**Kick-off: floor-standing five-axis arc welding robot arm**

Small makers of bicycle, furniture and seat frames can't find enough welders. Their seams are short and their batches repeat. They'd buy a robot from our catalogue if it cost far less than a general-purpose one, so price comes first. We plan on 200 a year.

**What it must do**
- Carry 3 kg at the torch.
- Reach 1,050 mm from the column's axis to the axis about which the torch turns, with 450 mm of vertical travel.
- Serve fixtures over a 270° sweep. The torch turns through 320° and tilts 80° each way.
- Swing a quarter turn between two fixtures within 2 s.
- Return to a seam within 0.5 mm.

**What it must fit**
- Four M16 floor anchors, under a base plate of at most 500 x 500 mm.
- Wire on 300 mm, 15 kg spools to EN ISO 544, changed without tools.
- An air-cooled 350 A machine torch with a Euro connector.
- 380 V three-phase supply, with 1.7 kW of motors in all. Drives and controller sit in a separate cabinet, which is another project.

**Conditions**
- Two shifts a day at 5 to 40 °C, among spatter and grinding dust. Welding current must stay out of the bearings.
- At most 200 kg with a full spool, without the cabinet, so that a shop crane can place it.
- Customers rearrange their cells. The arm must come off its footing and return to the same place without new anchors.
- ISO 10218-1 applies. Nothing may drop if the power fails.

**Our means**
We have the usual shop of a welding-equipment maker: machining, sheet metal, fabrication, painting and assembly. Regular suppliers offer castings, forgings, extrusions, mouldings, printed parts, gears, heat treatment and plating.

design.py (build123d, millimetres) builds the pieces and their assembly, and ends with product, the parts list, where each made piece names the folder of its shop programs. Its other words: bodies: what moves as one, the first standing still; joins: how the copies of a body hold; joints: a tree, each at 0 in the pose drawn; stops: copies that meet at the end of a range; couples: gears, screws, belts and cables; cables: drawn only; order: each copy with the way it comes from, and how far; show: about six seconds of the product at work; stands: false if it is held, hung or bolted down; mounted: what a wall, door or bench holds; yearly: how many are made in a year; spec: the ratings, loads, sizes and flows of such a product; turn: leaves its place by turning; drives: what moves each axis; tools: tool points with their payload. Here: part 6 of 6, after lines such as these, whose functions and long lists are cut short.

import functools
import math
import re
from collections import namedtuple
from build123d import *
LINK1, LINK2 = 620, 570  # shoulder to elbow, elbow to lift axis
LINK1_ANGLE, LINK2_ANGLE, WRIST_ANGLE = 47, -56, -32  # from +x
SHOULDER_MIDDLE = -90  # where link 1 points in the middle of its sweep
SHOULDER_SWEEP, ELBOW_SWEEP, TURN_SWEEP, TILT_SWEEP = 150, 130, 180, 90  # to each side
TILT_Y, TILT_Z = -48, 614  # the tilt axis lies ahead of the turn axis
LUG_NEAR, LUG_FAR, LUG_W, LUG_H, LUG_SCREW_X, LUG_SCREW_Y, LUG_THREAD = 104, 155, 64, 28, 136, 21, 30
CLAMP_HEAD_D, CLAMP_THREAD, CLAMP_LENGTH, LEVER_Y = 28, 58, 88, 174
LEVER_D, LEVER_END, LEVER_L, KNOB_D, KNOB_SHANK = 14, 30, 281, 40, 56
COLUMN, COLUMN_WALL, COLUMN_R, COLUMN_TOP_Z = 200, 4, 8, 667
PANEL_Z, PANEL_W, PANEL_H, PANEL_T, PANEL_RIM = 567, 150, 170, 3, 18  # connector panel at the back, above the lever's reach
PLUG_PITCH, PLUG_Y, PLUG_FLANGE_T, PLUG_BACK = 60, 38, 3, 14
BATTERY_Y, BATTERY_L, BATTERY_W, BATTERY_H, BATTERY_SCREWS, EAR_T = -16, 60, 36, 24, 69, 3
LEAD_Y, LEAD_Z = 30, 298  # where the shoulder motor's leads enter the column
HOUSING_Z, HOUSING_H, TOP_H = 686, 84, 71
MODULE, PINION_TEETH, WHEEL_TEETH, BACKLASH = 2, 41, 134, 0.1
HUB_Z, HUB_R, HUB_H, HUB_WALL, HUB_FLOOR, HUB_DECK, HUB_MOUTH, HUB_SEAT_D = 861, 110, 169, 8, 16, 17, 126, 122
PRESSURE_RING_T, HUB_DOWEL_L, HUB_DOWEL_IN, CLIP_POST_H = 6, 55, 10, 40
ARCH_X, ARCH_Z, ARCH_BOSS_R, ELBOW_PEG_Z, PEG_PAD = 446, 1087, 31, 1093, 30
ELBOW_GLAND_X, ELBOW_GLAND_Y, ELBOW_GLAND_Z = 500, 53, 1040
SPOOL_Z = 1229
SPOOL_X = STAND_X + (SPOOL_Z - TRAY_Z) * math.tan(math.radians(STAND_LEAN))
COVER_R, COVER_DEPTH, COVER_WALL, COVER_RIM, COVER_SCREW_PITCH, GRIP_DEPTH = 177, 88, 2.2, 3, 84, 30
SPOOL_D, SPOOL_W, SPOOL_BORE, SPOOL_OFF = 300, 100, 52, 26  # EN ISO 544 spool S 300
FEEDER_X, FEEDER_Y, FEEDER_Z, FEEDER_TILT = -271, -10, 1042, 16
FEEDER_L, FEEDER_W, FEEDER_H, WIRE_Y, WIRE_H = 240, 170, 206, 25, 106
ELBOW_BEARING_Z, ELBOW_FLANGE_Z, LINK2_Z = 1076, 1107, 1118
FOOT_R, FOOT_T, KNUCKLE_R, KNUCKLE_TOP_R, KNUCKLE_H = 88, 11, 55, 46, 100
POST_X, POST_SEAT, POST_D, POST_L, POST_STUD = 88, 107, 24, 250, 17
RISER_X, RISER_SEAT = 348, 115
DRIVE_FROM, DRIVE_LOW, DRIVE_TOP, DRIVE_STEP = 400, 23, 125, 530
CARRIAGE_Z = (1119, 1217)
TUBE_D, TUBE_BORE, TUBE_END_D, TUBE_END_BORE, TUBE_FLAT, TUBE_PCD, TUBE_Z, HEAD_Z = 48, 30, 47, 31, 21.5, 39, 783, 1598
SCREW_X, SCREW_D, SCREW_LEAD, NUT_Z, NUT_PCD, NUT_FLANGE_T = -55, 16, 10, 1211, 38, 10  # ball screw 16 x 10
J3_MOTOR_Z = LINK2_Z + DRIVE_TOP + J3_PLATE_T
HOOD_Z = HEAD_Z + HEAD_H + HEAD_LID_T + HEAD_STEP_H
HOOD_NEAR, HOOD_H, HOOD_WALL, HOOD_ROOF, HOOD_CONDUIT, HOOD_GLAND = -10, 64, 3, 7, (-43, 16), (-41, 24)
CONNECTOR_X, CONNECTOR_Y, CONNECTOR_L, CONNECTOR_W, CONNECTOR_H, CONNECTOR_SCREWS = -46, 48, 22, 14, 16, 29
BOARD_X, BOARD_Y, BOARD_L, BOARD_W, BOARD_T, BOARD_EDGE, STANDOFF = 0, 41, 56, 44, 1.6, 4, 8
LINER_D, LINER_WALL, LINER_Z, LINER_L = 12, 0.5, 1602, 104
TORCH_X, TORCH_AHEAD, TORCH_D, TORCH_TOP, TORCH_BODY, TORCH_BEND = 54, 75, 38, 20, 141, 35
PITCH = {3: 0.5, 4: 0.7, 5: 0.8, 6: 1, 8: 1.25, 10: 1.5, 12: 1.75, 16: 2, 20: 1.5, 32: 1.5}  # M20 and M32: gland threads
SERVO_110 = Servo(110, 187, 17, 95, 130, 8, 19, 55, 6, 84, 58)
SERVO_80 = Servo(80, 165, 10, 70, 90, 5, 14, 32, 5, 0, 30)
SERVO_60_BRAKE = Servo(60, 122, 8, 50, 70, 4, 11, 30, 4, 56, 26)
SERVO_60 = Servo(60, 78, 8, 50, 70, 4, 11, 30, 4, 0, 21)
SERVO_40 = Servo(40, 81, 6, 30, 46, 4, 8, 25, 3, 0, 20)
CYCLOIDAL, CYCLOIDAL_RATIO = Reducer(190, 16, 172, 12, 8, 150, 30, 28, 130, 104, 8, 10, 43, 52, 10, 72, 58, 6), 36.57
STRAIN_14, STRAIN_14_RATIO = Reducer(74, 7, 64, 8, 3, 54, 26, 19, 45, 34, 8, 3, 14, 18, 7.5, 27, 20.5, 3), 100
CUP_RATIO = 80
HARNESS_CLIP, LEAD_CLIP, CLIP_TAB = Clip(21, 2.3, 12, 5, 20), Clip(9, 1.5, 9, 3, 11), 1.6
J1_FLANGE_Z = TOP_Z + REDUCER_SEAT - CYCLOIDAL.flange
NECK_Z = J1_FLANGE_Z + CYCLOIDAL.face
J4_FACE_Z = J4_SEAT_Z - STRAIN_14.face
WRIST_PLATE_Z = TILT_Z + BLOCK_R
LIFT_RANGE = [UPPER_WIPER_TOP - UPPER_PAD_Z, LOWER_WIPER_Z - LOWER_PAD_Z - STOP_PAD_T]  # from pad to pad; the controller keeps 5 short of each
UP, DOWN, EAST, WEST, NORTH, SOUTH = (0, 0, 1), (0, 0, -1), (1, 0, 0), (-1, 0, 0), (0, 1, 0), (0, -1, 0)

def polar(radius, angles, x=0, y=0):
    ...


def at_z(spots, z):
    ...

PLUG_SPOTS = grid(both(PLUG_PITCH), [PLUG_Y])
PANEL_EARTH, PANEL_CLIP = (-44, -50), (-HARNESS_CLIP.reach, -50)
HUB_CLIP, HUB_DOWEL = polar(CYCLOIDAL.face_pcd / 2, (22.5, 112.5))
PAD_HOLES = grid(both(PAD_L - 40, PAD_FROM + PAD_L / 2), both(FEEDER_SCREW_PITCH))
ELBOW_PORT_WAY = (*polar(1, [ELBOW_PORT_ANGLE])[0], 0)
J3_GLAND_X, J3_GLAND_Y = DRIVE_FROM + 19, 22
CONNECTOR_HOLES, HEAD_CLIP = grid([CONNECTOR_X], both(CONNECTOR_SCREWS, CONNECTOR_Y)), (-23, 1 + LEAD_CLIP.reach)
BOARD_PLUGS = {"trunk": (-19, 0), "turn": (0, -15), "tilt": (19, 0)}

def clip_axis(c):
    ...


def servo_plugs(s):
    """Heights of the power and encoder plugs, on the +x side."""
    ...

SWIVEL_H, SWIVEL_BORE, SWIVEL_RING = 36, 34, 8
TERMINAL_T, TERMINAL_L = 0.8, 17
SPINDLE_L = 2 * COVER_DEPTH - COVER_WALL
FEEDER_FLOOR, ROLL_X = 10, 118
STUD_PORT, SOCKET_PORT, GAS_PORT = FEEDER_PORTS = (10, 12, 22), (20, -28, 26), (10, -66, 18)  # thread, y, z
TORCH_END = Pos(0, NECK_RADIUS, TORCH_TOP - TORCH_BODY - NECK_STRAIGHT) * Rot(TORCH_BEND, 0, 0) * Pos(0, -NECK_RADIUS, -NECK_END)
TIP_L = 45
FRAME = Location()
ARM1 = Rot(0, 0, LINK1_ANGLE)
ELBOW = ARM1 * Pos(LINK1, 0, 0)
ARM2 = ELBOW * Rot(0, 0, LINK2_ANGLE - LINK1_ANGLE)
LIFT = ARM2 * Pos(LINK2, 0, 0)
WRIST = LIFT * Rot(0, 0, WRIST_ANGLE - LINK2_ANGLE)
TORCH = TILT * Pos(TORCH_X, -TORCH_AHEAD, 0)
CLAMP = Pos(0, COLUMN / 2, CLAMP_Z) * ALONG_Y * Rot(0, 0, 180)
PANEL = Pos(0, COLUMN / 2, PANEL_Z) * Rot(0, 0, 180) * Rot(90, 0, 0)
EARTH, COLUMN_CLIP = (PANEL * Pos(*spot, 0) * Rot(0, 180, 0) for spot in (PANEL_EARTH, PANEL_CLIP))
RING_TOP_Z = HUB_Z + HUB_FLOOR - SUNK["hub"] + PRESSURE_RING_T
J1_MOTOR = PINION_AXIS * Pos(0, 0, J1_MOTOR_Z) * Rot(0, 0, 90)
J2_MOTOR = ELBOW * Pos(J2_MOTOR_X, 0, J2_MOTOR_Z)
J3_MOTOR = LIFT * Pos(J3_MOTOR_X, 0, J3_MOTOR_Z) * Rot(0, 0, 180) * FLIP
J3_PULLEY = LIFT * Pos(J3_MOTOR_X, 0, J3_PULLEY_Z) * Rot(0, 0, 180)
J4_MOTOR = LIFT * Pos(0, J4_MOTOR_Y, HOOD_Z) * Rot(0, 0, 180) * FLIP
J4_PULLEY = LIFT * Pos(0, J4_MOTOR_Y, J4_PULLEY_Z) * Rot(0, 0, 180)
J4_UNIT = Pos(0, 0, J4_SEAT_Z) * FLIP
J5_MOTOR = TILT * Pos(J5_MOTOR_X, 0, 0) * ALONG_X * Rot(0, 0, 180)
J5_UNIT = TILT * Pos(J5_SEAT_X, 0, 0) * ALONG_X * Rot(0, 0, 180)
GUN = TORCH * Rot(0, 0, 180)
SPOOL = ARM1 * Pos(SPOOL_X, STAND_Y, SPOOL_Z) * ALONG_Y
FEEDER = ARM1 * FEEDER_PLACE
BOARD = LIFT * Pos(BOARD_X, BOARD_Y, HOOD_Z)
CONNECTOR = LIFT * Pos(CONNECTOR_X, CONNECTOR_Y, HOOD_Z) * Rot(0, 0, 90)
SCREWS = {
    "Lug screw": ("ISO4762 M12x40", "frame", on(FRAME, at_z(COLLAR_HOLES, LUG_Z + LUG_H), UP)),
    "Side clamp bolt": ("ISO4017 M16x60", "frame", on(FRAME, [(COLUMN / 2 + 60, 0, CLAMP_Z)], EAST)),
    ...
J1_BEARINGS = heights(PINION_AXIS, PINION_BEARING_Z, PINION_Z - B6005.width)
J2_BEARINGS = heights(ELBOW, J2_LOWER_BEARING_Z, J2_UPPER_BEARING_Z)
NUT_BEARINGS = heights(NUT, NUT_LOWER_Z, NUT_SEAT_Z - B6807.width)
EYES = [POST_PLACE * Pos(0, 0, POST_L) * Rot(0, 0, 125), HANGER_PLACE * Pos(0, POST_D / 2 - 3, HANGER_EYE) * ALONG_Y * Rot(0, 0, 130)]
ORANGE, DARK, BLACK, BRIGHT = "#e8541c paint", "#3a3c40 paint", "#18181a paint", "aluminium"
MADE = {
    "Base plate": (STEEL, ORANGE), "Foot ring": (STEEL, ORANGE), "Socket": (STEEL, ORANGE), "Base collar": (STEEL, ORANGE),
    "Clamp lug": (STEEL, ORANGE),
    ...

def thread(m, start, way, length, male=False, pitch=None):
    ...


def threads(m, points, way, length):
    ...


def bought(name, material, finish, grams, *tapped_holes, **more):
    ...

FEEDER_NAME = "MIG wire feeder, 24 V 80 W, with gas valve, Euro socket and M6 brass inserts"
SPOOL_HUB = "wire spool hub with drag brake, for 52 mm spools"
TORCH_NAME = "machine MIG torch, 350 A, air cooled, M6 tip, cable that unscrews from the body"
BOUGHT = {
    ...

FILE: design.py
    "Elbow fitting": bought("swivelling conduit fitting M32x1.5, smooth bore of 25, without insert", "PA6", "black plastic", 40,
                            thread(32, (0, 0, 0), DOWN, 11, True)),
    "Gland": bought("cable gland M20x1.5, two-hole insert", "PA6", "black plastic", 10, thread(20, (0, 0, 0), DOWN, 8, True)),
    "Grommet": bought("rubber grommet, hole 17, panel 3", "rubber EPDM", "black rubber", 1),
    "Liner bush": bought("push-on end bush for 12 mm tube", "rubber EPDM", "black rubber", 0.8),
    "Panel socket": bought("box receptacle MS3102A 28-12P, 26 pins, 500 V 13 A", "aluminium", "#4a5240 paint", 75),
    "Signal socket": bought("box receptacle MS3102A 24-28P, 24 pins", "aluminium", "#4a5240 paint", 55),
    "Battery box": bought("encoder battery box with a screw lid and two ER14505 cells, 3.6 V 4.8 Ah", "ABS", "black plastic", 70),
    "Tilt connector": bought("latching plug and socket, 6 poles, 3 mm pitch, 250 V 5 A, in a screw-down cradle", "PA6", "black plastic", 6),
    "Harness clip": bought("rubber-lined P-clip DIN 3016, 21 x 12", "steel", "zinc steel", 12),
    "Lead clip": bought("P-clip for 9 mm, M3", "PA6", "white plastic", 0.7),
    "Clip post": bought(f"hexagon standoff M5 x {CLIP_POST_H}, male and female", "steel", "zinc steel", 12,
                        thread(5, (0, 0, 0), DOWN, PRESSURE_RING_T - 1, True), thread(5, (0, 0, CLIP_POST_H), DOWN, 12)),
    "Standoff": bought("hexagon standoff M3 x 8, male and female", "brass", "brass", 1.5, thread(3, (0, 0, 0), DOWN, 5, True),
                       thread(3, (0, 0, STANDOFF), DOWN, STANDOFF - 2)),
    "Spool spindle": bought(SPOOL_HUB, "steel", "zinc steel", 520, thread(16, (0, 0, 0), DOWN, 24, True), thread(8, (0, 0, SPINDLE_L), DOWN, 18)),
    "Spool drum": bought(SPOOL_HUB, "PA6-GF30", "black plastic", 280, thread(48, (0, 0, SPOOL_OFF + SPOOL_W), UP, 13, True, 3)),
    "Spool nut": bought("spool retaining nut M48x3", "PA6", "black plastic", 25, thread(48, (0, 0, 0), UP, 12, pitch=3)),
    "Wire spool": bought("welding wire ER70S-6, 1.0 mm, 15 kg on a spool S 300", "steel", "copper", 15700, prop=True),
    "Feeder case": bought(FEEDER_NAME, "PA6-GF30", "#1c1c1e plastic", 1900, *threads(6, at_z(PAD_HOLES, 0), UP, FEEDER_FLOOR),
                          *(thread(m, (0, y, z), EAST, 3) for m, y, z in FEEDER_PORTS)),
    "Feeder drive": bought(FEEDER_NAME, "aluminium", "#2a2a2c paint", 2700, thread(33, (FEEDER_L, WIRE_Y, WIRE_H), EAST, 12, True, 2)),
    "Feeder terminals": bought(FEEDER_NAME, "PA6", "#d8282c plastic", 60, thread(10, (0, *STUD_PORT[1:]), EAST, 12, True)),
    "Feeder socket": bought(FEEDER_NAME, "zinc", "chrome", 80, thread(20, (0, 0, 0), DOWN, 8, True)),
    "Gas nipple": bought(FEEDER_NAME, "brass", "brass", 28, thread(10, (0, 0, 0), DOWN, 8, True)),
    "Torch plug": bought("Euro plug of the torch cable, with its bend guard", "PA6", "black plastic", 320, thread(33, (0, 0, 0), UP, 12, pitch=2)),
    "Torch": bought(TORCH_NAME, "brass", "black plastic", 700), "Contact tip": bought(TORCH_NAME, "copper", "copper", 35),
}
PLANNED_THREADS = {
    "Clamp lug": [thread(16, (LUG_FAR, 0, LUG_H / 2), WEST, LUG_THREAD)],
    "Clamp screw": [thread(16, (0, 0, 0), UP, CLAMP_THREAD - 2, True)],
    "Lever": [thread(10, (0, 0, LEVER_L + 3), UP, 17, True)],
    "Link 2": [thread(12, (POST_X, 0, POST_SEAT), DOWN, POST_STUD)],
    "Cable post": [thread(12, (0, 0, -3.5), DOWN, POST_STUD - 3.5, True)],
}
PIECES = {name: {"folder": name.lower().replace(" ", "_"), "material": material, "finish": finish,
                 **({"threads": PLANNED_THREADS[name]} if name in PLANNED_THREADS else {})} for name, (material, finish) in MADE.items()}
SCREW_FINISH = dict.fromkeys(("Tray screw", "Spreader screw", "Guide cover screw", "Hub lid screw", "Carriage screw", "Lift plate screw"), ORANGE)
SCREW_FINISH |= dict.fromkeys(("Stand screw", "Bracket screw", "Pad screw"), "zinc steel")
PIECES |= BOUGHT | {name: {"bought": standard, **({"finish": SCREW_FINISH[name]} if name in SCREW_FINISH else {})}
                    for name, (standard, _, _) in SCREWS.items()}


def each(*names):
    """Copies by name: all of a set of screws, a numbered copy, or a piece's first."""
    return [copy for name in names
            for copy in ([f"{name}-{k + 1}"
                          for k in range(len(SCREWS[name][2]))] if name in SCREWS else [name if re.search(r"-\d+$", name) else f"{name}-1"])]


def pair(name):
    return [f"{name}-1", f"{name}-2"]


BODIES = {
    "frame": ["Base plate"],
    "clamp": ["Clamp screw", "Lever", "Knob"],
    "shoulder motor": ["Shoulder rotor", "Pinion shaft", *pair("Pinion bearing inner"), "Pinion key", "Pinion", "Pinion washer"],
    "shoulder input": ["Shoulder reducer input", "Centre gear"],
    "link 1": ["Link 1", "Shoulder reducer output", "Neck", "Sleeve seal", "Hub dowel", *pair("Stop peg"), "Pressure ring",
               "Clip post", "Harness clip-2", "Zero plate", "Hub lid", "Lifting eye", "Tail tray",
               "Tray spreader", "Spool stand", "Spool cover", "Spool lid", "Spool spindle",
               "Spindle nut", "Lid knob", "Feeder bracket", "Feeder pad", "Feeder case", "Feeder drive", "Feeder terminals", "Feeder socket",
               "Gas nipple", "Torch plug", "Elbow bearing outer", "Elbow seal",
               "Circular spline", *pair("Elbow shaft bearing outer"), "Belt case", "Elbow motor plate", "Elbow motor", "Elbow belt",
               "Elbow input seal", "Elbow belt cover", "Grease plug-7", "Grease plug-8", "Conduit fitting-1", "Gland-2"],
    "spool": ["Spool drum", "Wire spool", "Spool nut"],
    "elbow motor": ["Elbow rotor", "Elbow motor pulley"],
    "elbow input": ["Elbow shaft", "Wave generator", "Generator washer", "Generator key", *pair("Elbow shaft bearing inner"), "Bearing spacer",
                    "Pulley spacer", "Pulley key", "Elbow input pulley", "Pulley washer"],
    "link 2": ["Link 2", "Elbow bearing inner", "Elbow flange", "Flexspline", "Buffer pin", "Elbow buffer", "Elbow fitting", "Conduit fitting-2",
               "Gland-3", "Lift belt cover", "Cable post", "Eye stud-1", *pair("Nut bearing outer"), "Nut bearing spacer", "Bearing retainer",
               "Lift motor plate", "Lift motor", "Lift belt", *(f"{name}-{k}" for name in ("Carriage", "Carriage shim") for k in range(1, 5)),
               "Guide cover", *pair("Wiper")],
    "post eye": ["Cable eye-1"],
    "lift motor": ["Lift rotor", "Lift motor pulley"],
    "lift nut": ["Nut sleeve", *pair("Nut bearing inner"), "Lock nut spacer", "Sleeve lock nut", "Ball nut", "Nut pulley"],
    "lift": ["Lift tube", *pair("Rail"), "Ball screw", "Lower stop", "Upper stop", *pair("Stop pad"), "Screw bracket", "Window plug",
             "Head box", "Ball screw washer", "Bearing tower", "Turn reducer case", "Head lid", "Turn motor", "Turn belt",
             *(f"Standoff-{k}" for k in range(1, 6)), "Junction board", "Tilt connector", "Lead clip", "Head hood", "Grommet", "Conduit fitting-3",
             "Conduit stand", "Hanger plate", "Cable hanger", "Eye stud-2", "Wrist collar", *pair("Shaft bearing outer"), "Shaft bearing spacer",
             "Collar circlip"],
    "hanger eye": ["Cable eye-2"],
    "turn motor": ["Turn rotor", "Turn motor pulley"],
    "turn input": ["Shaft pulley", "Turn reducer input"],
    "wrist": ["Wrist bracket", "Turn reducer output", "Shaft hub", "Drive shaft", *pair("Shaft bearing inner"), "Cable liner", "Liner bush",
              "Wrist block", *pair("Wrist dowel"), "Tilt motor", "Tilt reducer case", "Motor guard"],
    "tilt input": ["Tilt rotor", "Motor hub", "Tilt reducer input"],
    "torch": ["Torch arm", "Tilt reducer output", "Torch holder", "Torch cap", *(f"Wrist dowel-{k}" for k in (3, 4, 5)), "Torch insulator", "Torch",
              "Contact tip"],
}


def point(frame, x=0, y=0, z=0):
    return [round(v, 3) for v in (frame * Pos(x, y, z)).position]


def way(frame, direction=UP):
    return [round(v, 6) for v in (Location((0, 0, 0), frame.orientation) * Pos(Vector(direction).normalized())).position]


def hinge(name, base, moves, place, axis=UP, **more):
    return {"name": name, "type": "hinge", "on": base, "moves": moves, "at": point(place), "axis": way(place, axis), **more}


def sweep_of(half, drawn):
    return [-half - drawn, half - drawn]

JOINTS = [
    hinge("shoulder", "frame", "link 1", Pos(0, 0, NECK_Z), range=sweep_of(SHOULDER_SWEEP, LINK1_ANGLE - SHOULDER_MIDDLE)),
    hinge("elbow", "link 1", "link 2", ELBOW * Pos(0, 0, ELBOW_BEARING_Z), range=sweep_of(ELBOW_SWEEP, LINK2_ANGLE - LINK1_ANGLE)),
    {"name": "lift", "type": "slide", "on": "link 2", "moves": "lift", "at": point(LIFT, z=sum(CARRIAGE_Z) / 2), "axis": list(UP),
     "range": LIFT_RANGE},
    hinge("turn", "lift", "wrist", LIFT * Pos(0, 0, J4_FACE_Z), range=sweep_of(TURN_SWEEP, 0)),
    hinge("tilt", "wrist", "torch", J5_UNIT, range=sweep_of(TILT_SWEEP, 0)),
    hinge("shoulder input", "frame", "shoulder input", Pos(0, 0, J1_FLANGE_Z)),
    hinge("shoulder motor", "frame", "shoulder motor", J1_BEARINGS[0]),
    hinge("elbow input", "link 1", "elbow input", J2_BEARINGS[0]),
    hinge("elbow motor", "link 1", "elbow motor", J2_MOTOR),
    hinge("lift nut", "link 2", "lift nut", NUT_BEARINGS[0]),
    hinge("lift motor", "link 2", "lift motor", J3_PULLEY),
    hinge("turn input", "lift", "turn input", LIFT * J4_UNIT),
    hinge("turn motor", "lift", "turn motor", J4_PULLEY),
    hinge("tilt input", "wrist", "tilt input", J5_UNIT),
    hinge("spool", "link 1", "spool", SPOOL * Pos(0, 0, COVER_DEPTH), holds_by=each("Spool drum", "Spool spindle")),
    hinge("post eye", "link 2", "post eye", EYES[0] * Pos(0, 0, 10), holds_by="load"),
    hinge("hanger eye", "lift", "hanger eye", EYES[1] * Pos(0, 0, 10), holds_by="load"),
    # At 0 the screw already bears on the column, and the column on its datum. Just past 210 the knob meets the floor.
    {"name": "column clamp", "type": "screw", "on": "frame", "moves": "clamp", "at": point(CLAMP, z=40), "axis": way(CLAMP), "pitch": PITCH[16],
     "range": [0, 210], "holds_by": each("Clamp screw", "Column")},
]
COUPLES = [
    {"follows": "shoulder input", "drive": "shoulder", "ratio": CYCLOIDAL_RATIO, "between": each("Shoulder reducer input", "Shoulder reducer output"),
     "unit": True},
    {"follows": "shoulder motor", "drive": "shoulder input", "ratio": -WHEEL_TEETH / PINION_TEETH, "between": each("Pinion", "Centre gear")},
    {"follows": "elbow input", "drive": "elbow", "ratio": -CUP_RATIO, "between": each("Wave generator", "Flexspline"), "unit": True},
    {"follows": "elbow motor", "drive": "elbow input", "between": each("Elbow motor pulley", "Elbow input pulley"), "belt": "Elbow belt-1"},
    {"follows": "lift nut", "drive": "lift", "ratio": -360 / SCREW_LEAD, "between": each("Ball nut", "Ball screw"), "unit": True},
    {"follows": "lift motor", "drive": "lift nut", "between": each("Lift motor pulley", "Nut pulley"), "belt": "Lift belt-1"},
    {"follows": "turn input", "drive": "turn", "ratio": -STRAIN_14_RATIO, "between": each("Turn reducer input", "Turn reducer output"), "unit": True},
    {"follows": "turn motor", "drive": "turn input", "between": each("Turn motor pulley", "Shaft pulley"), "belt": "Turn belt-1"},
    {"follows": "tilt input", "drive": "tilt", "ratio": -STRAIN_14_RATIO, "between": each("Tilt reducer input", "Tilt reducer output"), "unit": True},
]
# Shoulder: 4 N m x 120 x 0.75, held to the reducer's 265. Elbow: 1.27 N m x 100 x 0.68, held to the set's 82.
# Lift: 0.64 N m x 2 on a lead of 10, x 0.85. Turn: 0.64 N m x 89 and tilt: 0.32 N m x 100, both held to the units' 10.
DRIVES = [
    {"joint": "shoulder", "by": each("Shoulder motor", "Shoulder rotor"), "rated": 265, "peak": 660, "speed": 100, "brake": True},
    {"joint": "elbow", "by": each("Elbow motor", "Elbow rotor"), "rated": 82, "peak": 178, "speed": 140, "brake": True},
    {"joint": "lift", "by": each("Lift motor", "Lift rotor"), "rated": 680, "peak": 1500, "speed": 250, "brake": True},
    {"joint": "turn", "by": each("Turn motor", "Turn rotor"), "rated": 10, "peak": 36, "speed": 200, "brake": False},
    {"joint": "tilt", "by": each("Tilt motor", "Tilt rotor"), "rated": 10, "peak": 36, "speed": 180, "brake": True},
]


def fitted(bearing, shaft, housing):
    return [[f"{bearing} {part}-{k}", f"{holder}-1", "press"] for k in (1, 2) for part, holder in (("inner", shaft), ("outer", housing)) if holder]


JOINS = [
    # MAG fillet welds, stitched clear of the jack screws and the flange's screw heads
    *(each(a, b) + ["weld"] for a, b in (("Base plate", "Foot ring"), ("Foot ring", "Socket"), ("Socket", "Base collar"), ("Column", "Column flange"),
                                           ("Column", "Bulkhead-1"), ("Column", "Bulkhead-2"))),
    each("Shaft hub", "Drive shaft") + ["weld"],  # TIG, all round in its bevel; then dressed flush, straightened and turned
    *fitted("Pinion bearing", "Pinion shaft", None), each("Pinion bearing outer-2", "Pinion cartridge") + ["press"],
    *fitted("Elbow shaft bearing", "Elbow shaft", "Belt case"),
    *fitted("Nut bearing", "Nut sleeve", None), *fitted("Shaft bearing", None, "Wrist collar"),
    *(each(a, b) + ["press"] for a, b in (("Shoulder seal", "Shoulder top"), ("Elbow seal", "Link 1"), ("Pinion seal", "Pinion cartridge"),
                                          ("Sleeve seal", "Neck"), ("Rim dowel-1", "Shoulder housing"), ("Rim dowel-2", "Shoulder housing"),
                                          ("Hub dowel", "Neck"), ("Liner bush", "Cable liner"), ("Elbow input seal", "Belt case"),
                                          ("Stop peg-1", "Link 1"), ("Stop peg-2", "Link 1"), ("Buffer pin", "Link 2"), ("Window plug", "Head lid"))),
    *([f"Wrist dowel-{k + 1}", f"{holder}-1", "press"] for k, holder in enumerate(2 * ["Wrist block"] + 3 * ["Torch holder"])),
    *(each(a, b) + ["glue"] for a, b in (("Torch insulator", "Torch"), ("Cable liner", "Shaft hub"), ("Zero plate", "Link 1"),
                                         ("Stop pad-1", "Lower stop"), ("Stop pad-2", "Upper stop"), ("Elbow buffer", "Buffer pin"),
                                         ("Shoulder buffer-1", "Shoulder stop"), ("Shoulder buffer-2", "Shoulder stop"))),
    *(each("Torch insulator", half) + ["clamp"] for half in ("Torch holder", "Torch cap")), each("Wrist bracket", "Drive shaft") + ["clamp"],
    each("Collar circlip", "Wrist collar") + ["snap"],
]


def put(names, towards=UP, travel=60, frame=FRAME):
    return {"put": [copy for name in names.split(", ") for copy in ([name] if name[0] == "@" else each(name))], "from": way(frame, towards),
            "travel": travel}


def first(names):
    return {"put": each(*names.split(", "))}


def drive_in(*names):
    """Each set of screws comes along its own axes."""
    steps = []
    for name in names:
        standard, _, places = SCREWS[name]
        sides = {}
        for copy, place in zip(each(name), places):
            sides.setdefault(tuple(round(v, 4) + 0 for v in way(place)), []).append(copy)
        steps += [{"put": together, "from": list(out), "travel": int(standard.split("x")[1]) + 12} for out, together in sides.items()]
    return steps


def reach_in(name, sideways):
    """Screws under an overhang come in from the side, and then along their axes."""
    standard, _, places = SCREWS[name]
    return [{"put": [copy], "path": [list(Vector(way(place)) * (int(standard.split("x")[1]) + 3)),
                                     list(Vector(sideways(place.position)).normalized() * 250)]} for copy, place in zip(each(name), places)]


def group(name, *steps):
    return {"group": name, "steps": list(steps)}


def bearing(name, k, towards, travel):
    return put(f"{name} outer-{k}, {name} inner-{k}", towards, travel)


def looped(name):
    return {"put": each(name), "in_place": "wound"}


ORDER = [
    first("Base plate"), put("Foot ring"), put("Socket"), put("Base collar"),
    group("column", first("Column"), put("Bulkhead-2", DOWN, 220), put("Bulkhead-1", DOWN, 30), put("Column flange")), put("@column", UP, 200),
    put("Clamp lug-1, Clamp lug-2"), *drive_in("Lug screw", "Jack screw", "Side clamp bolt"), put("Clamp screw", NORTH, 70), put("Lever", WEST, 40),
    *drive_in("Lever set screw"), put("Knob", WEST, 30),
    put("Gland-1", WEST, 20),
    put("Shoulder housing"), *reach_in("Column screw", lambda p: (p.X, 0, 0) if abs(p.X) > abs(p.Y) else (0, p.Y, 0)),
    group("panel", first("Connector panel"), put("Panel socket, Signal socket, Battery box", NORTH, 30),
          *drive_in("Socket screw", "Battery screw", "Earth stud"),
          *(put(name, SOUTH, 15) for name in ("Earth lock washer", "Earth lug", "Earth nut", "Harness clip-1")), *drive_in("Column clip screw")),
    put("@panel", NORTH, 40), *drive_in("Panel screw"),
    put("Rim dowel-1, Rim dowel-2"), put("Sleeve O-ring", UP, 80), put("Cable sleeve"), *drive_in("Sleeve screw"),
    group("cartridge", first("Pinion cartridge"), group("pinion shaft", first("Pinion shaft"), bearing("Pinion bearing", 1, UP, 130)),
          put("@pinion shaft", DOWN, 180), bearing("Pinion bearing", 2, UP, 60), put("Pinion seal"),
          put("Shoulder motor plate", DOWN), *drive_in("Shoulder plate screw")),
    put("@cartridge", DOWN, 100), *drive_in("Cartridge screw"), put("Pinion key", EAST, 10), put("Pinion"), put("Pinion washer"),
    *drive_in("Pinion screw"),
    put("Shoulder motor, Shoulder rotor", DOWN, 70), *reach_in("Shoulder motor screw", lambda p: (0, p.Y, 0)),
    put("Coupling screw", NORTH, 45),
    group("shoulder top", first("Shoulder top"), put("Shoulder reducer case, Shoulder reducer input, Shoulder reducer output", DOWN, 90),
          *drive_in("Shoulder reducer screw"),
          put("Centre gear", DOWN), *drive_in("Centre gear screw"), put("Shoulder seal"),
          put("Shoulder stop"), *drive_in("Shoulder stop screw"), put("Shoulder buffer-1, Shoulder buffer-2")),
    put("@shoulder top", UP, 120), *drive_in("Rim screw"),
    put("Grease plug-1, Grease plug-2, Grease plug-3", UP, 20), put("Grease plug-4, Grease plug-5, Grease plug-6", DOWN, 20),
    group("neck", first("Neck"), put("Sleeve seal", DOWN), put("Hub dowel")), put("@neck"),
    group("link 1", first("Link 1"), put("Stop peg-1, Stop peg-2"), put("Grease plug-7, Grease plug-8", ELBOW_PORT_WAY, 20, ARM1),
          put("Conduit fitting-1"), put("Gland-2", NORTH, 20, ARM1), put("Zero plate", SOUTH, 10, ARM1)),
    put("@link 1"), put("Pressure ring", UP, 170), *drive_in("Hub screw"), put("Clip post", UP, 170), put("Harness clip-2", UP, 120),
    *drive_in("Hub clip screw"), put("Hub lid"), *drive_in("Hub lid screw"), put("Lifting eye"),
    put("Circular spline", UP, 80), *drive_in("Spline screw"),
    put("Elbow bearing outer, Elbow bearing inner"), *drive_in("Outer ring screw"), put("Elbow seal"), put("Elbow flange"),
    *drive_in("Inner ring screw"),
    put("Flexspline", DOWN, 100), *drive_in("Flexspline screw"),
    group("belt case", first("Belt case"),
          group("elbow shaft", first("Elbow shaft"), bearing("Elbow shaft bearing", 2, DOWN, 60)), put("@elbow shaft", UP, 70),
          put("Elbow input seal"), put("Generator key", EAST, 10, ELBOW), put("Wave generator"), put("Generator washer"),
          *drive_in("Generator screw"), put("Bearing spacer", DOWN), bearing("Elbow shaft bearing", 1, DOWN, 60), put("Pulley spacer", DOWN),
          put("Pulley key", EAST, 8, ELBOW), put("Elbow input pulley", DOWN), put("Pulley washer", DOWN), *drive_in("Elbow pulley screw")),
    put("@belt case", DOWN, 90), *drive_in("Belt case screw"),
    group("elbow motor", first("Elbow motor, Elbow rotor"), put("Elbow motor plate"), *drive_in("Elbow motor screw"), put("Elbow motor pulley"),
          *drive_in("Elbow pulley set screw")),
    looped("Elbow belt"), put("@elbow motor", DOWN), *drive_in("Elbow plate screw"),
    put("Elbow belt cover", DOWN, 20), *drive_in("Elbow cover screw"),
    group("link 2", first("Link 2"), put("Buffer pin", DOWN), put("Elbow buffer", DOWN),
          group("nut sleeve", first("Nut sleeve"), put("Bearing retainer", DOWN), bearing("Nut bearing", 2, DOWN, 60),
                put("Nut bearing spacer", DOWN), bearing("Nut bearing", 1, DOWN, 60)),
          put("@nut sleeve", UP, 120), *drive_in("Retainer screw"), put("Lock nut spacer", DOWN, 100), put("Sleeve lock nut", DOWN, 100)),
    put("@link 2"), *drive_in("Foot screw"), put("Elbow fitting, Conduit fitting-2"), put("Cable post"), put("Eye stud-1, Cable eye-1", UP, 30),
    put("Ball screw, Ball nut", UP, 500), put("Nut pulley", UP, 430), *drive_in("Ball nut screw"),
    group("lift motor", first("Lift motor, Lift rotor"), put("Lift motor plate", DOWN), *drive_in("Lift motor screw"), put("Lift motor pulley", DOWN),
          *drive_in("Lift pulley set screw"), put("Gland-3")),
    looped("Lift belt"), put("@lift motor", UP, 430), *drive_in("Lift plate screw"),
    put("Lift belt cover", NORTH, 20, ARM2), *drive_in("Lift cover screw"),
    group("tube", first("Lift tube"), put("Rail-1", NORTH, 20, LIFT), put("Rail-2", SOUTH, 20, LIFT), *drive_in("Rail screw"),
          put("Carriage-2, Carriage-4", UP, 400), put("Carriage-1, Carriage-3", DOWN, 330)),
    put("@tube", EAST, 90, LIFT), put("Carriage shim-1, Carriage shim-2, Carriage shim-3, Carriage shim-4", EAST, 60, LIFT),
    *drive_in("Carriage screw"), put("Guide cover", EAST, 30, LIFT), *drive_in("Guide cover screw"),
    put("Wiper-1", DOWN, 320), put("Wiper-2", UP, 380), *drive_in("Upper wiper screw", "Lower wiper screw"),
    put("Screw bracket", DOWN), *drive_in("Bracket set screw"), put("Wrist collar", DOWN), *drive_in("Collar screw"),
    bearing("Shaft bearing", 2, DOWN, 60), put("Shaft bearing spacer", DOWN), bearing("Shaft bearing", 1, DOWN, 60), put("Collar circlip", DOWN, 20),
    put("Head box"), *drive_in("Head screw"), put("Ball screw washer", UP, 90), *drive_in("Ball screw set screw", "Ball screw end screw"),
    *(step for stop, pad in (("Lower stop", 1), ("Upper stop", 2))
      for step in (group(f"stop {pad}", first(stop), put(f"Stop pad-{pad}", SOUTH, 30, LIFT)), put(f"@stop {pad}", SOUTH, 70, LIFT))),
    *drive_in("Stop screw"), put("Bearing tower", UP, 90), *drive_in("Tower screw"),
    group("hanger", first("Hanger plate"), put("Cable hanger", DOWN), *drive_in("Tenon screw")), put("@hanger", DOWN), *drive_in("Hanger screw"),
    put("Eye stud-2, Cable eye-2", UP, 30, EYES[1]),
    group("drive shaft", first("Drive shaft"), put("Shaft hub"), put("Cable liner"),
          put("Turn reducer case, Turn reducer input, Turn reducer output", UP, 100), *drive_in("Shaft hub screw")),
    put("@drive shaft", UP, 1030), *drive_in("Turn reducer screw"), put("Shaft pulley"), *drive_in("Shaft pulley screw"), looped("Turn belt"),
    put("Head lid"),
    group("turn motor", first("Turn motor, Turn rotor"), put("Turn motor pulley", DOWN), *drive_in("Turn pulley set screw")), put("@turn motor"),
    *drive_in("Turn motor screw", "Head lid screw"), put("Window plug", EAST, 15, LIFT),
    group("wrist", first("Wrist block"),
          group("tilt reducer", first("Tilt reducer case, Tilt reducer input, Tilt reducer output"), put("Motor hub", WEST, 30, WRIST),
                *drive_in("Motor hub screw")),
          put("@tilt reducer", EAST, 70, WRIST), *drive_in("Tilt reducer screw"), put("Tilt motor, Tilt rotor", WEST, 40, WRIST),
          *drive_in("Tilt motor screw"),
          put("Wrist dowel-1, Wrist dowel-2"), put("Wrist bracket"), *drive_in("Block screw"), put("Motor guard"), *drive_in("Guard screw")),
    put("@wrist", DOWN), *drive_in("Wrist set screw", "Wrist screw"), put("Liner bush", UP, 15),
    put(", ".join(f"Standoff-{k}" for k in range(1, 6))), put("Junction board, Tilt connector, Lead clip"),
    *drive_in("Board screw", "Connector screw", "Head clip screw"),
    group("conduit stand", first("Conduit stand"), put("Grommet", SOUTH, 10, LIFT)), put("@conduit stand", UP, 120),
    *drive_in("Conduit stand screw"), put("Conduit fitting-3"), put("Head hood", UP, 120), *drive_in("Hood screw"),
    group("torch arm", first("Torch holder"), put("Wrist dowel-3, Wrist dowel-4", EAST, 15, WRIST), put("Wrist dowel-5"),
          put("Torch arm", EAST, 30, WRIST), *drive_in("Holder screw")),
    put("@torch arm", EAST, 90, WRIST), *drive_in("Arm screw"),
    group("torch", first("Torch, Contact tip"), put("Torch insulator", UP, 140)),
    {"put": ["@torch"], "path": [[0, 0, 6], list(Vector(way(WRIST, SOUTH)) * 80)]}, put("Torch cap", SOUTH, 40, WRIST),
    *drive_in("Torch clamp screw"),
    group("tray", first("Tail tray"), put("Tray spreader", DOWN, 100), *drive_in("Spreader screw", "Tray earth bolt")), put("@tray", UP, 140),
    *drive_in("Tray screw"),
    put("Feeder bracket"), *drive_in("Bracket screw"),
    group("feeder", first("Feeder case, Feeder drive, Feeder terminals, Feeder socket, Gas nipple"), put("Feeder pad", DOWN, 40, FEEDER),
          *drive_in("Feeder screw"), put("Torch plug", EAST, 30, FEEDER)),
    put("@feeder"), *drive_in("Pad screw"),
    put("Spool stand"), *reach_in("Stand screw", lambda p: way(ARM1, SOUTH)), put("Spool cover", UP, 60, SPOOL), *drive_in("Cover screw"),
    put("Spool spindle, Spool drum", UP, 120, SPOOL), put("Spindle nut", DOWN, 40, SPOOL),
    put("Wire spool", UP, 140, SPOOL), put("Spool nut", UP, 40, SPOOL), put("Spool lid", UP, 100, SPOOL), put("Lid knob", UP, 30, SPOOL),
]


def at(body, frame, x, y, z, direction):
    return [body, point(frame, x, y, z), way(frame, direction)]


def strand(route, u, v):
    """One lead of a bundle. A station gives body, frame, x, y, z, the heading in that frame's xz plane and any slope out of it;
    u lies across the route in that plane, v along y."""
    turn = lambda heading: (math.cos(math.radians(heading)), math.sin(math.radians(heading)))
    return [at(body, frame, x - u * turn(h)[1], y + v, z + u * turn(h)[0], (turn(h)[0], sum(slope), turn(h)[1]))
            for body, frame, x, y, z, h, *slope in route]


def plug(body, place, s, encoder, side):
    """The end of a lead, on one side of a motor's power or encoder plug."""
    foot, size = ((s.cap_d or s.frame) if encoder else s.frame) / 2, (s.frame / 7, s.frame / 6, min(s.frame / 4, s.cap_l - 6) / 2)
    x, y, z = (way * half for way, half in zip(side, size))
    return at(body, place, foot + (x or s.frame / 14), y, servo_plugs(s)[encoder] + z, [-v for v in side])


def lead(d, *parts, finish="black rubber"):
    return {"d": d, "finish": finish, "through": [stop for part in parts for stop in ([part] if isinstance(part[0], str) else part)]}


def socket(encoder, u, v):
    x, z = PLUG_SPOTS[encoder]
    return at("frame", PANEL, x + u, z + v, PANEL_T - PLUG_BACK, DOWN)


# The harness's way, from the column to the head
# Its leads are torsion-rated robot cable, good for 180 degrees a metre. Clips on the panel and in the hub hold it, and the loop of 890
# between them takes the shoulder's twist. It passes loose through the fitting on the elbow's axis, so the elbow's twist spreads over
# the 850 from the arch's foot on link 1 to the tall conduit's foot on link 2.
ARCH_R, ARCH_TOP, LOOP_Z = (LINK1 - ARCH_X) / 2, 1316, PANEL_Z - 240
ACROSS = Rot(0, 0, 90)
COLUMN_CLIP_Y, HUB_CLIP_Z = COLUMN / 2 - clip_axis(HARNESS_CLIP)[1], RING_TOP_Z + CLIP_POST_H + clip_axis(HARNESS_CLIP)[1]
LANES = [(0, 0), *polar(7, range(0, 360, 60))]  # seven leads in a round bundle
DOWN_FROM_THE_PANEL = [("frame", ACROSS, COLUMN_CLIP_Y, 0, PANEL_Z + PANEL_CLIP[1] + z, -90) for z in (8, -8)] + [
    ("frame", ACROSS, COLUMN_CLIP_Y, 0, LOOP_Z + COLUMN_CLIP_Y / 2, -90), ("frame", ACROSS, COLUMN_CLIP_Y / 2, 0, LOOP_Z, 180),
    ("frame", ACROSS, 0, 0, LOOP_Z + COLUMN_CLIP_Y / 2, 90)]
UP_THE_COLUMN = [*DOWN_FROM_THE_PANEL, ("frame", FRAME, 0, 0, HOUSING_Z - 14, 90), ("frame", FRAME, 0, 0, HOUSING_Z + 40, 90),
                 ("link 1", ARM1, 0, 0, NECK_Z + 20, 90), ("link 1", ARM1, 0, 0, HUB_Z + 34, 90),
                 *(("link 1", ARM1, HUB_CLIP[0] + x, 0, HUB_CLIP_Z, 0) for x in (-7, 7)), ("link 1", ARM1, 360, 0, HUB_Z + 142, 14)]
ARCH = [("link 1", ARM1, ARCH_X, 0, ARCH_Z + 30, 90), ("link 1", ARM1, ARCH_X, 0, ARCH_TOP - ARCH_R, 90),
        ("link 1", ARM1, ARCH_X + ARCH_R, 0, ARCH_TOP, 0), ("link 1", ELBOW, 0, 0, LINK2_Z + KNUCKLE_H + 30, -90)]
OVER_THE_ELBOW = [("link 1", ARM1, ARCH_X, 0, ARCH_Z - 22, 90), *ARCH, ("link 2", ARM2, 0, 0, LINK2_Z + KNUCKLE_H - 14, -90),
                  ("link 2", ARM2, 44, 0, LINK2_Z + 48, 0), ("link 2", ARM2, 290, 0, LINK2_Z + 58, 3)]
# The tall conduit is 1,065 long, enough for the top of the stroke; lower down it bellies back over link 2
RISER = [("link 2", ARM2, RISER_X, 0, LINK2_Z + RISER_SEAT + 30, 90), ("lift", ARM2, 198, 128, 1820, 90), ("lift", ARM2, 330, 90, 1938, 0, -0.35),
         ("lift", LIFT, *HOOD_CONDUIT, HOOD_Z + HOOD_H + 30, -90)]
UP_TO_THE_HEAD = [("link 2", ARM2, RISER_X, 0, LINK2_Z + RISER_SEAT - 14, 90), *RISER, ("lift", LIFT, *HOOD_CONDUIT, HOOD_Z + HOOD_H - 11, -90)]
DOWN_THE_TUBE = [*(("lift", LIFT, HEAD_CLIP[0] + x, 1, HOOD_Z + STANDOFF + clip_axis(LEAD_CLIP)[1], 0) for x in (-6, 4)),
                 ("lift", LIFT, 0, 0, LINER_Z + LINER_L, -90), ("lift", LIFT, 0, 0, HEAD_Z, -90), ("wrist", WRIST, 0, 0, TUBE_Z, -90),
                 ("wrist", WRIST, 0, 0, WRIST_PLATE_Z, -90)]
# The torch cable is 2,470 long, enough for the straight arm with the lift down and the wrist at its limits; its loop bellies toward +y
LOOP = LIFT * Rot(0, 0, -LINK2_ANGLE)


def to_shoulder(d, encoder, v):
    return lead(d, socket(encoder, 0, -10), at("frame", FRAME, -55, 55 + 2 * v, PANEL_Z - 70, DOWN),
                at("frame", FRAME, -55, LEAD_Y, LEAD_Z + 40 + v, DOWN), at("frame", FRAME, -COLUMN / 2 + 10, LEAD_Y, LEAD_Z + v, WEST),
                at("frame", FRAME, -COLUMN / 2 - 22, LEAD_Y, LEAD_Z + v, WEST), plug("frame", J1_MOTOR, SERVO_110, encoder, DOWN))


def to_elbow(d, encoder, u, v, lane):
    gland = lambda y: at("link 1", ARM1, ELBOW_GLAND_X + lane, y, ELBOW_GLAND_Z, NORTH)
    return lead(d, socket(encoder, 9, -4), strand(UP_THE_COLUMN, u, v),
                at("link 1", ARM1, ELBOW_GLAND_X - 45, 8 - lane, ELBOW_GLAND_Z - 22, (1, 0, 0.35)), gland(ELBOW_GLAND_Y - 12),
                gland(ELBOW_GLAND_Y + 22),
                at("link 1", ARM1, ELBOW_GLAND_X + 45 + lane, 100 - lane, ELBOW_GLAND_Z - 50, (0.5, -0.2, -1)),
                at("link 1", J2_MOTOR, 48, 52 - 2 * lane, -110, DOWN), plug("link 1", J2_MOTOR, SERVO_80, encoder, NORTH))


def to_lift(d, encoder, u, v, lane):
    gland = lambda z: at("link 2", ARM2, J3_GLAND_X + lane, J3_GLAND_Y, z, UP)
    return lead(d, socket(encoder, -9, -4), strand(UP_THE_COLUMN + OVER_THE_ELBOW, u, v),
                at("link 2", ARM2, DRIVE_FROM - 20, 16 + lane, LINK2_Z + 68, (1, 0.1, 0.3)), gland(J3_MOTOR_Z - 16), gland(J3_MOTOR_Z + 22),
                at("link 2", J3_MOTOR, 64 + 8 * encoder, 0, -78 - 22 * encoder, DOWN), plug("link 2", J3_MOTOR, SERVO_60_BRAKE, encoder, EAST))


def to_head(u, v, encoder, pin):
    return [socket(encoder, *pin), *strand(UP_THE_COLUMN + OVER_THE_ELBOW + UP_TO_THE_HEAD, u, v)]


def out_of_hood(encoder, lane):
    grommet = lambda y: at("lift", LIFT, HOOD_GLAND[0] + lane, y, HOOD_Z + HOOD_GLAND[1], SOUTH)
    return [grommet(HOOD_NEAR + HOOD_WALL), at("lift", LIFT, -58 - 6 * encoder, -32, HOOD_Z + 46 + 12 * encoder, UP),
            plug("lift", J4_MOTOR, SERVO_60, encoder, EAST)]


def to_tilt(encoder, v):
    return [*strand(DOWN_THE_TUBE, 0, v), at("wrist", WRIST, -12, v - 11, WRIST_PLATE_Z - 16, (-1, -0.8, 0)),
            at("wrist", WRIST, -27, TILT_Y + 12 + 6 * encoder, TILT_Z + 27, (-1, -0.5, 0)),
            at("wrist", WRIST, -44, TILT_Y + 15 * encoder, TILT_Z + 27, (-1, -0.3 + 0.3 * encoder, 0)),
            plug("wrist", J5_MOTOR, SERVO_40, encoder, SOUTH if encoder else UP)]


def board_plug(name, direction):
    return at("lift", BOARD, *BOARD_PLUGS[name], STANDOFF + BOARD_T + 7, direction)


def through_eye(k, side, slope=0):
    """The torch cable slides in the eyes, which swivel to it, and draws its slack from the loop at the wrist."""
    return at(("post eye", "hanger eye")[k], EYES[k], 0, 0, SWIVEL_H, (0, side, slope))


AT_THE_POST = [through_eye(0, -1, 0.35), at("link 2", ARM2, 220, 32, 1544, (1, 0.03, 0.1))]
AT_THE_HANGER = [through_eye(1, 1), at("lift", LOOP, 142, 15, 1400, (0.25, -0.17, -1))]

# Supply: 380 V three phase, 10 A, to a cabinet of its own, which is left out. It holds the isolator, the five servo drivers
# (220 V from a transformer), a 24 V 5 A supply, the controller and the safety relay.
# The stop buttons and the guard switch work that relay in stop category 1: the arc ends, the drivers ramp all axes down, and after 0.3 s
# it cuts their power and drops the four brakes. If the mains fail the brakes drop at once: 8 N m x 120 stops the stretched arm's 135 J
# from full speed in 8 degrees, after 5 of the brake's delay.
# Rails at the column's panel: power socket 220 V three phase from each driver, with earth, and 24 V 2 A for the brakes;
# signal socket 5 V 1 A and five encoder pairs; battery box 3.6 V 0.2 mA.
#   Shoulder motor  driver 1, 3.5 A, 10.5 A peak   4 x 1.0 mm2 + brake     encoder: input 1, 3 screened pairs; brake output 1, 24 V 0.7 A
#   Elbow motor     driver 2, 2.6 A, 7.8 A peak    4 x 0.75 mm2 + brake    encoder: input 2, 3 screened pairs; brake output 2, 24 V 0.4 A
#   Lift motor      driver 3, 1.6 A, 4.8 A peak    4 x 0.5 mm2 + brake     encoder: input 3, 3 screened pairs; brake output 3, 24 V 0.3 A
#   Turn motor      driver 4, 1.6 A, 4.8 A peak    4 x 0.5 mm2             encoder: input 4, by the signal trunk and the junction board
#   Tilt motor      driver 5, 1.0 A, 3.0 A peak    4 x 0.25 mm2 + brake    encoder: input 5, likewise; brake output 5, 24 V 0.25 A
# The battery box feeds the backup core of every encoder lead from behind the signal socket, so all five axes keep count with the robot
# unplugged, for 3 years without power. Should it run flat, the zero marks and the elbow's pin give the count back.
# The leads' contacts are crimped on the bench, and latched into their housings once they are threaded. The head's plugs are mated with the hood off.
# The welding source's lead, gas hose and 24 V control cable plug into the feeder's rear on site;
# the torch cable takes current, gas and wire on from there.
CABLES = [
    to_shoulder(7, False, -3.2), to_shoulder(6, True, 3.5),
    to_elbow(7, False, *LANES[3], 3.2), to_elbow(6, True, *LANES[2], -3.5),
    to_lift(6, False, *LANES[5], 3.2), to_lift(5, True, *LANES[4], -3),
    lead(6, to_head(*LANES[6], False, (-5, 8)), out_of_hood(False, 2.8)),
    lead(4.5, to_head(*LANES[1], False, (5, 8)), at("lift", CONNECTOR, -CONNECTOR_L / 2, 0, CONNECTOR_H - 6, EAST)),
    lead(4.5, at("lift", CONNECTOR, 5, 0, CONNECTOR_H, UP), at("lift", LIFT, -50, 26, HOOD_Z + 36, (0, -1, -0.3)), to_tilt(False, -2.25)),
    lead(7, to_head(*LANES[0], True, (0, 8)), board_plug("trunk", DOWN)),
    lead(5, board_plug("turn", UP), at("lift", LIFT, -22, 22, HOOD_Z + 42, (-1, -0.3, 0)), out_of_hood(True, -3)),
    lead(4.5, board_plug("tilt", UP), at("lift", LIFT, -8, 30, HOOD_Z + 48, (-1, -0.4, 0)), at("lift", LIFT, -40, 12, HOOD_Z + 30, (0, -0.4, -1)),
         to_tilt(True, 2.25)),
    lead(3, at("frame", PANEL, 0, BATTERY_Y, PANEL_T, DOWN), at("frame", PANEL, 14, 8, -30, (0.5, 1, 0)),
         at("frame", PANEL, *PLUG_SPOTS[1], PANEL_T - PLUG_BACK, UP), finish="#b02820 plastic"),  # backup
    lead(3, socket(False, -10, 4), at("frame", PANEL, PANEL_EARTH[0], 10, -26, SOUTH), at("frame", EARTH, 0, TERMINAL_L, TERMINAL_T + 2.4, SOUTH),
         finish="#7aa02a plastic"),  # earth
    lead(36, strand(ARCH, 0, 0), finish="black plastic"),
    lead(41, strand(RISER, 0, 0), finish="black plastic"),  # corrugated conduits, drawn smooth
    lead(20, at("link 1", FEEDER, FEEDER_L + 200, WIRE_Y, WIRE_H, EAST), at("link 1", ARM1, 425, 15, 1370, (1, 0, 0.45)),
         AT_THE_POST, at("link 2", ARM2, 420, 75, 1546, (1, 0.25, -0.12)), AT_THE_HANGER, at("lift", LOOP, 190, 25, 1218, (0.28, 0.25, -1)),
         at("lift", LOOP, 276, 120, 924, (0.23, 0.27, -1)), at("wrist", LOOP, 317, 155, 715, (-0.2, -0.5, -1)),
         at("wrist", LOOP, 270, 90, 653, (-0.9, -1, -0.35)), at("wrist", LOOP, 20, -114, 706, (-1, -0.5, -0.55)),
         at("torch", TORCH, 0, 0, TORCH_TOP, DOWN)),  # torch cable
    lead(25, AT_THE_POST), lead(25, AT_THE_HANGER),  # its wear sleeves
    lead(1, at("link 1", ARM1, SPOOL_X + 20, FEEDER_Y + WIRE_Y, SPOOL_Z - SPOOL_D / 2 + 11, (1, 0, 0.2)),
         at("link 1", FEEDER, -6, WIRE_Y, WIRE_H, EAST),
         at("link 1", FEEDER, FEEDER_L + 200, WIRE_Y, WIRE_H, EAST), finish="copper"),  # welding wire
]

product = {
    "name": "Five-axis swing-arm arc welding robot",
    "yearly": 200,
    "pieces": PIECES,
    "bodies": {body: each(*names, *(name for name, (_, carrier, _) in SCREWS.items() if carrier == body)) for body, names in BODIES.items()},
    "joins": JOINS,
    "joints": JOINTS,
    "stops": [{"joint": "lift", "at": LIFT_RANGE[0], "between": each("Stop pad-2", "Wiper-2")},
              {"joint": "lift", "at": LIFT_RANGE[1], "between": each("Stop pad-1", "Wiper-1")},
              {"joint": "column clamp", "at": 0, "between": each("Clamp screw", "Column")}],
    "couples": COUPLES,
    "drives": DRIVES,
    "tools": [{"on": "Contact tip-1", "at": point(GUN * TORCH_END, z=-TIP_L), "payload_kg": 3}],
    "cables": CABLES,
    "order": ORDER,
    "show": [{"move": {"shoulder": -55, "elbow": 40, "lift": 120}, "seconds": 1.4},
             {"move": {"lift": -150, "tilt": 65, "turn": -60}, "seconds": 1.2},
             {"move": {"shoulder": -80, "elbow": 72, "turn": -67}, "seconds": 1.8, "steady": True}, {"move": {"turn": 60, "tilt": -10}, "seconds": 1},
             {"move": {"lift": 0, "tilt": 0, "turn": 0}, "seconds": 0.8}, {"move": {"shoulder": 0, "elbow": 0}, "seconds": 1.4}],
    "stands": False,  # it is anchored to the floor, inside a guarded cell
    "mounted": ["Base plate-1"],
    "spec": {"grams": 165700, "volts": 380, "watts": 1700},
}
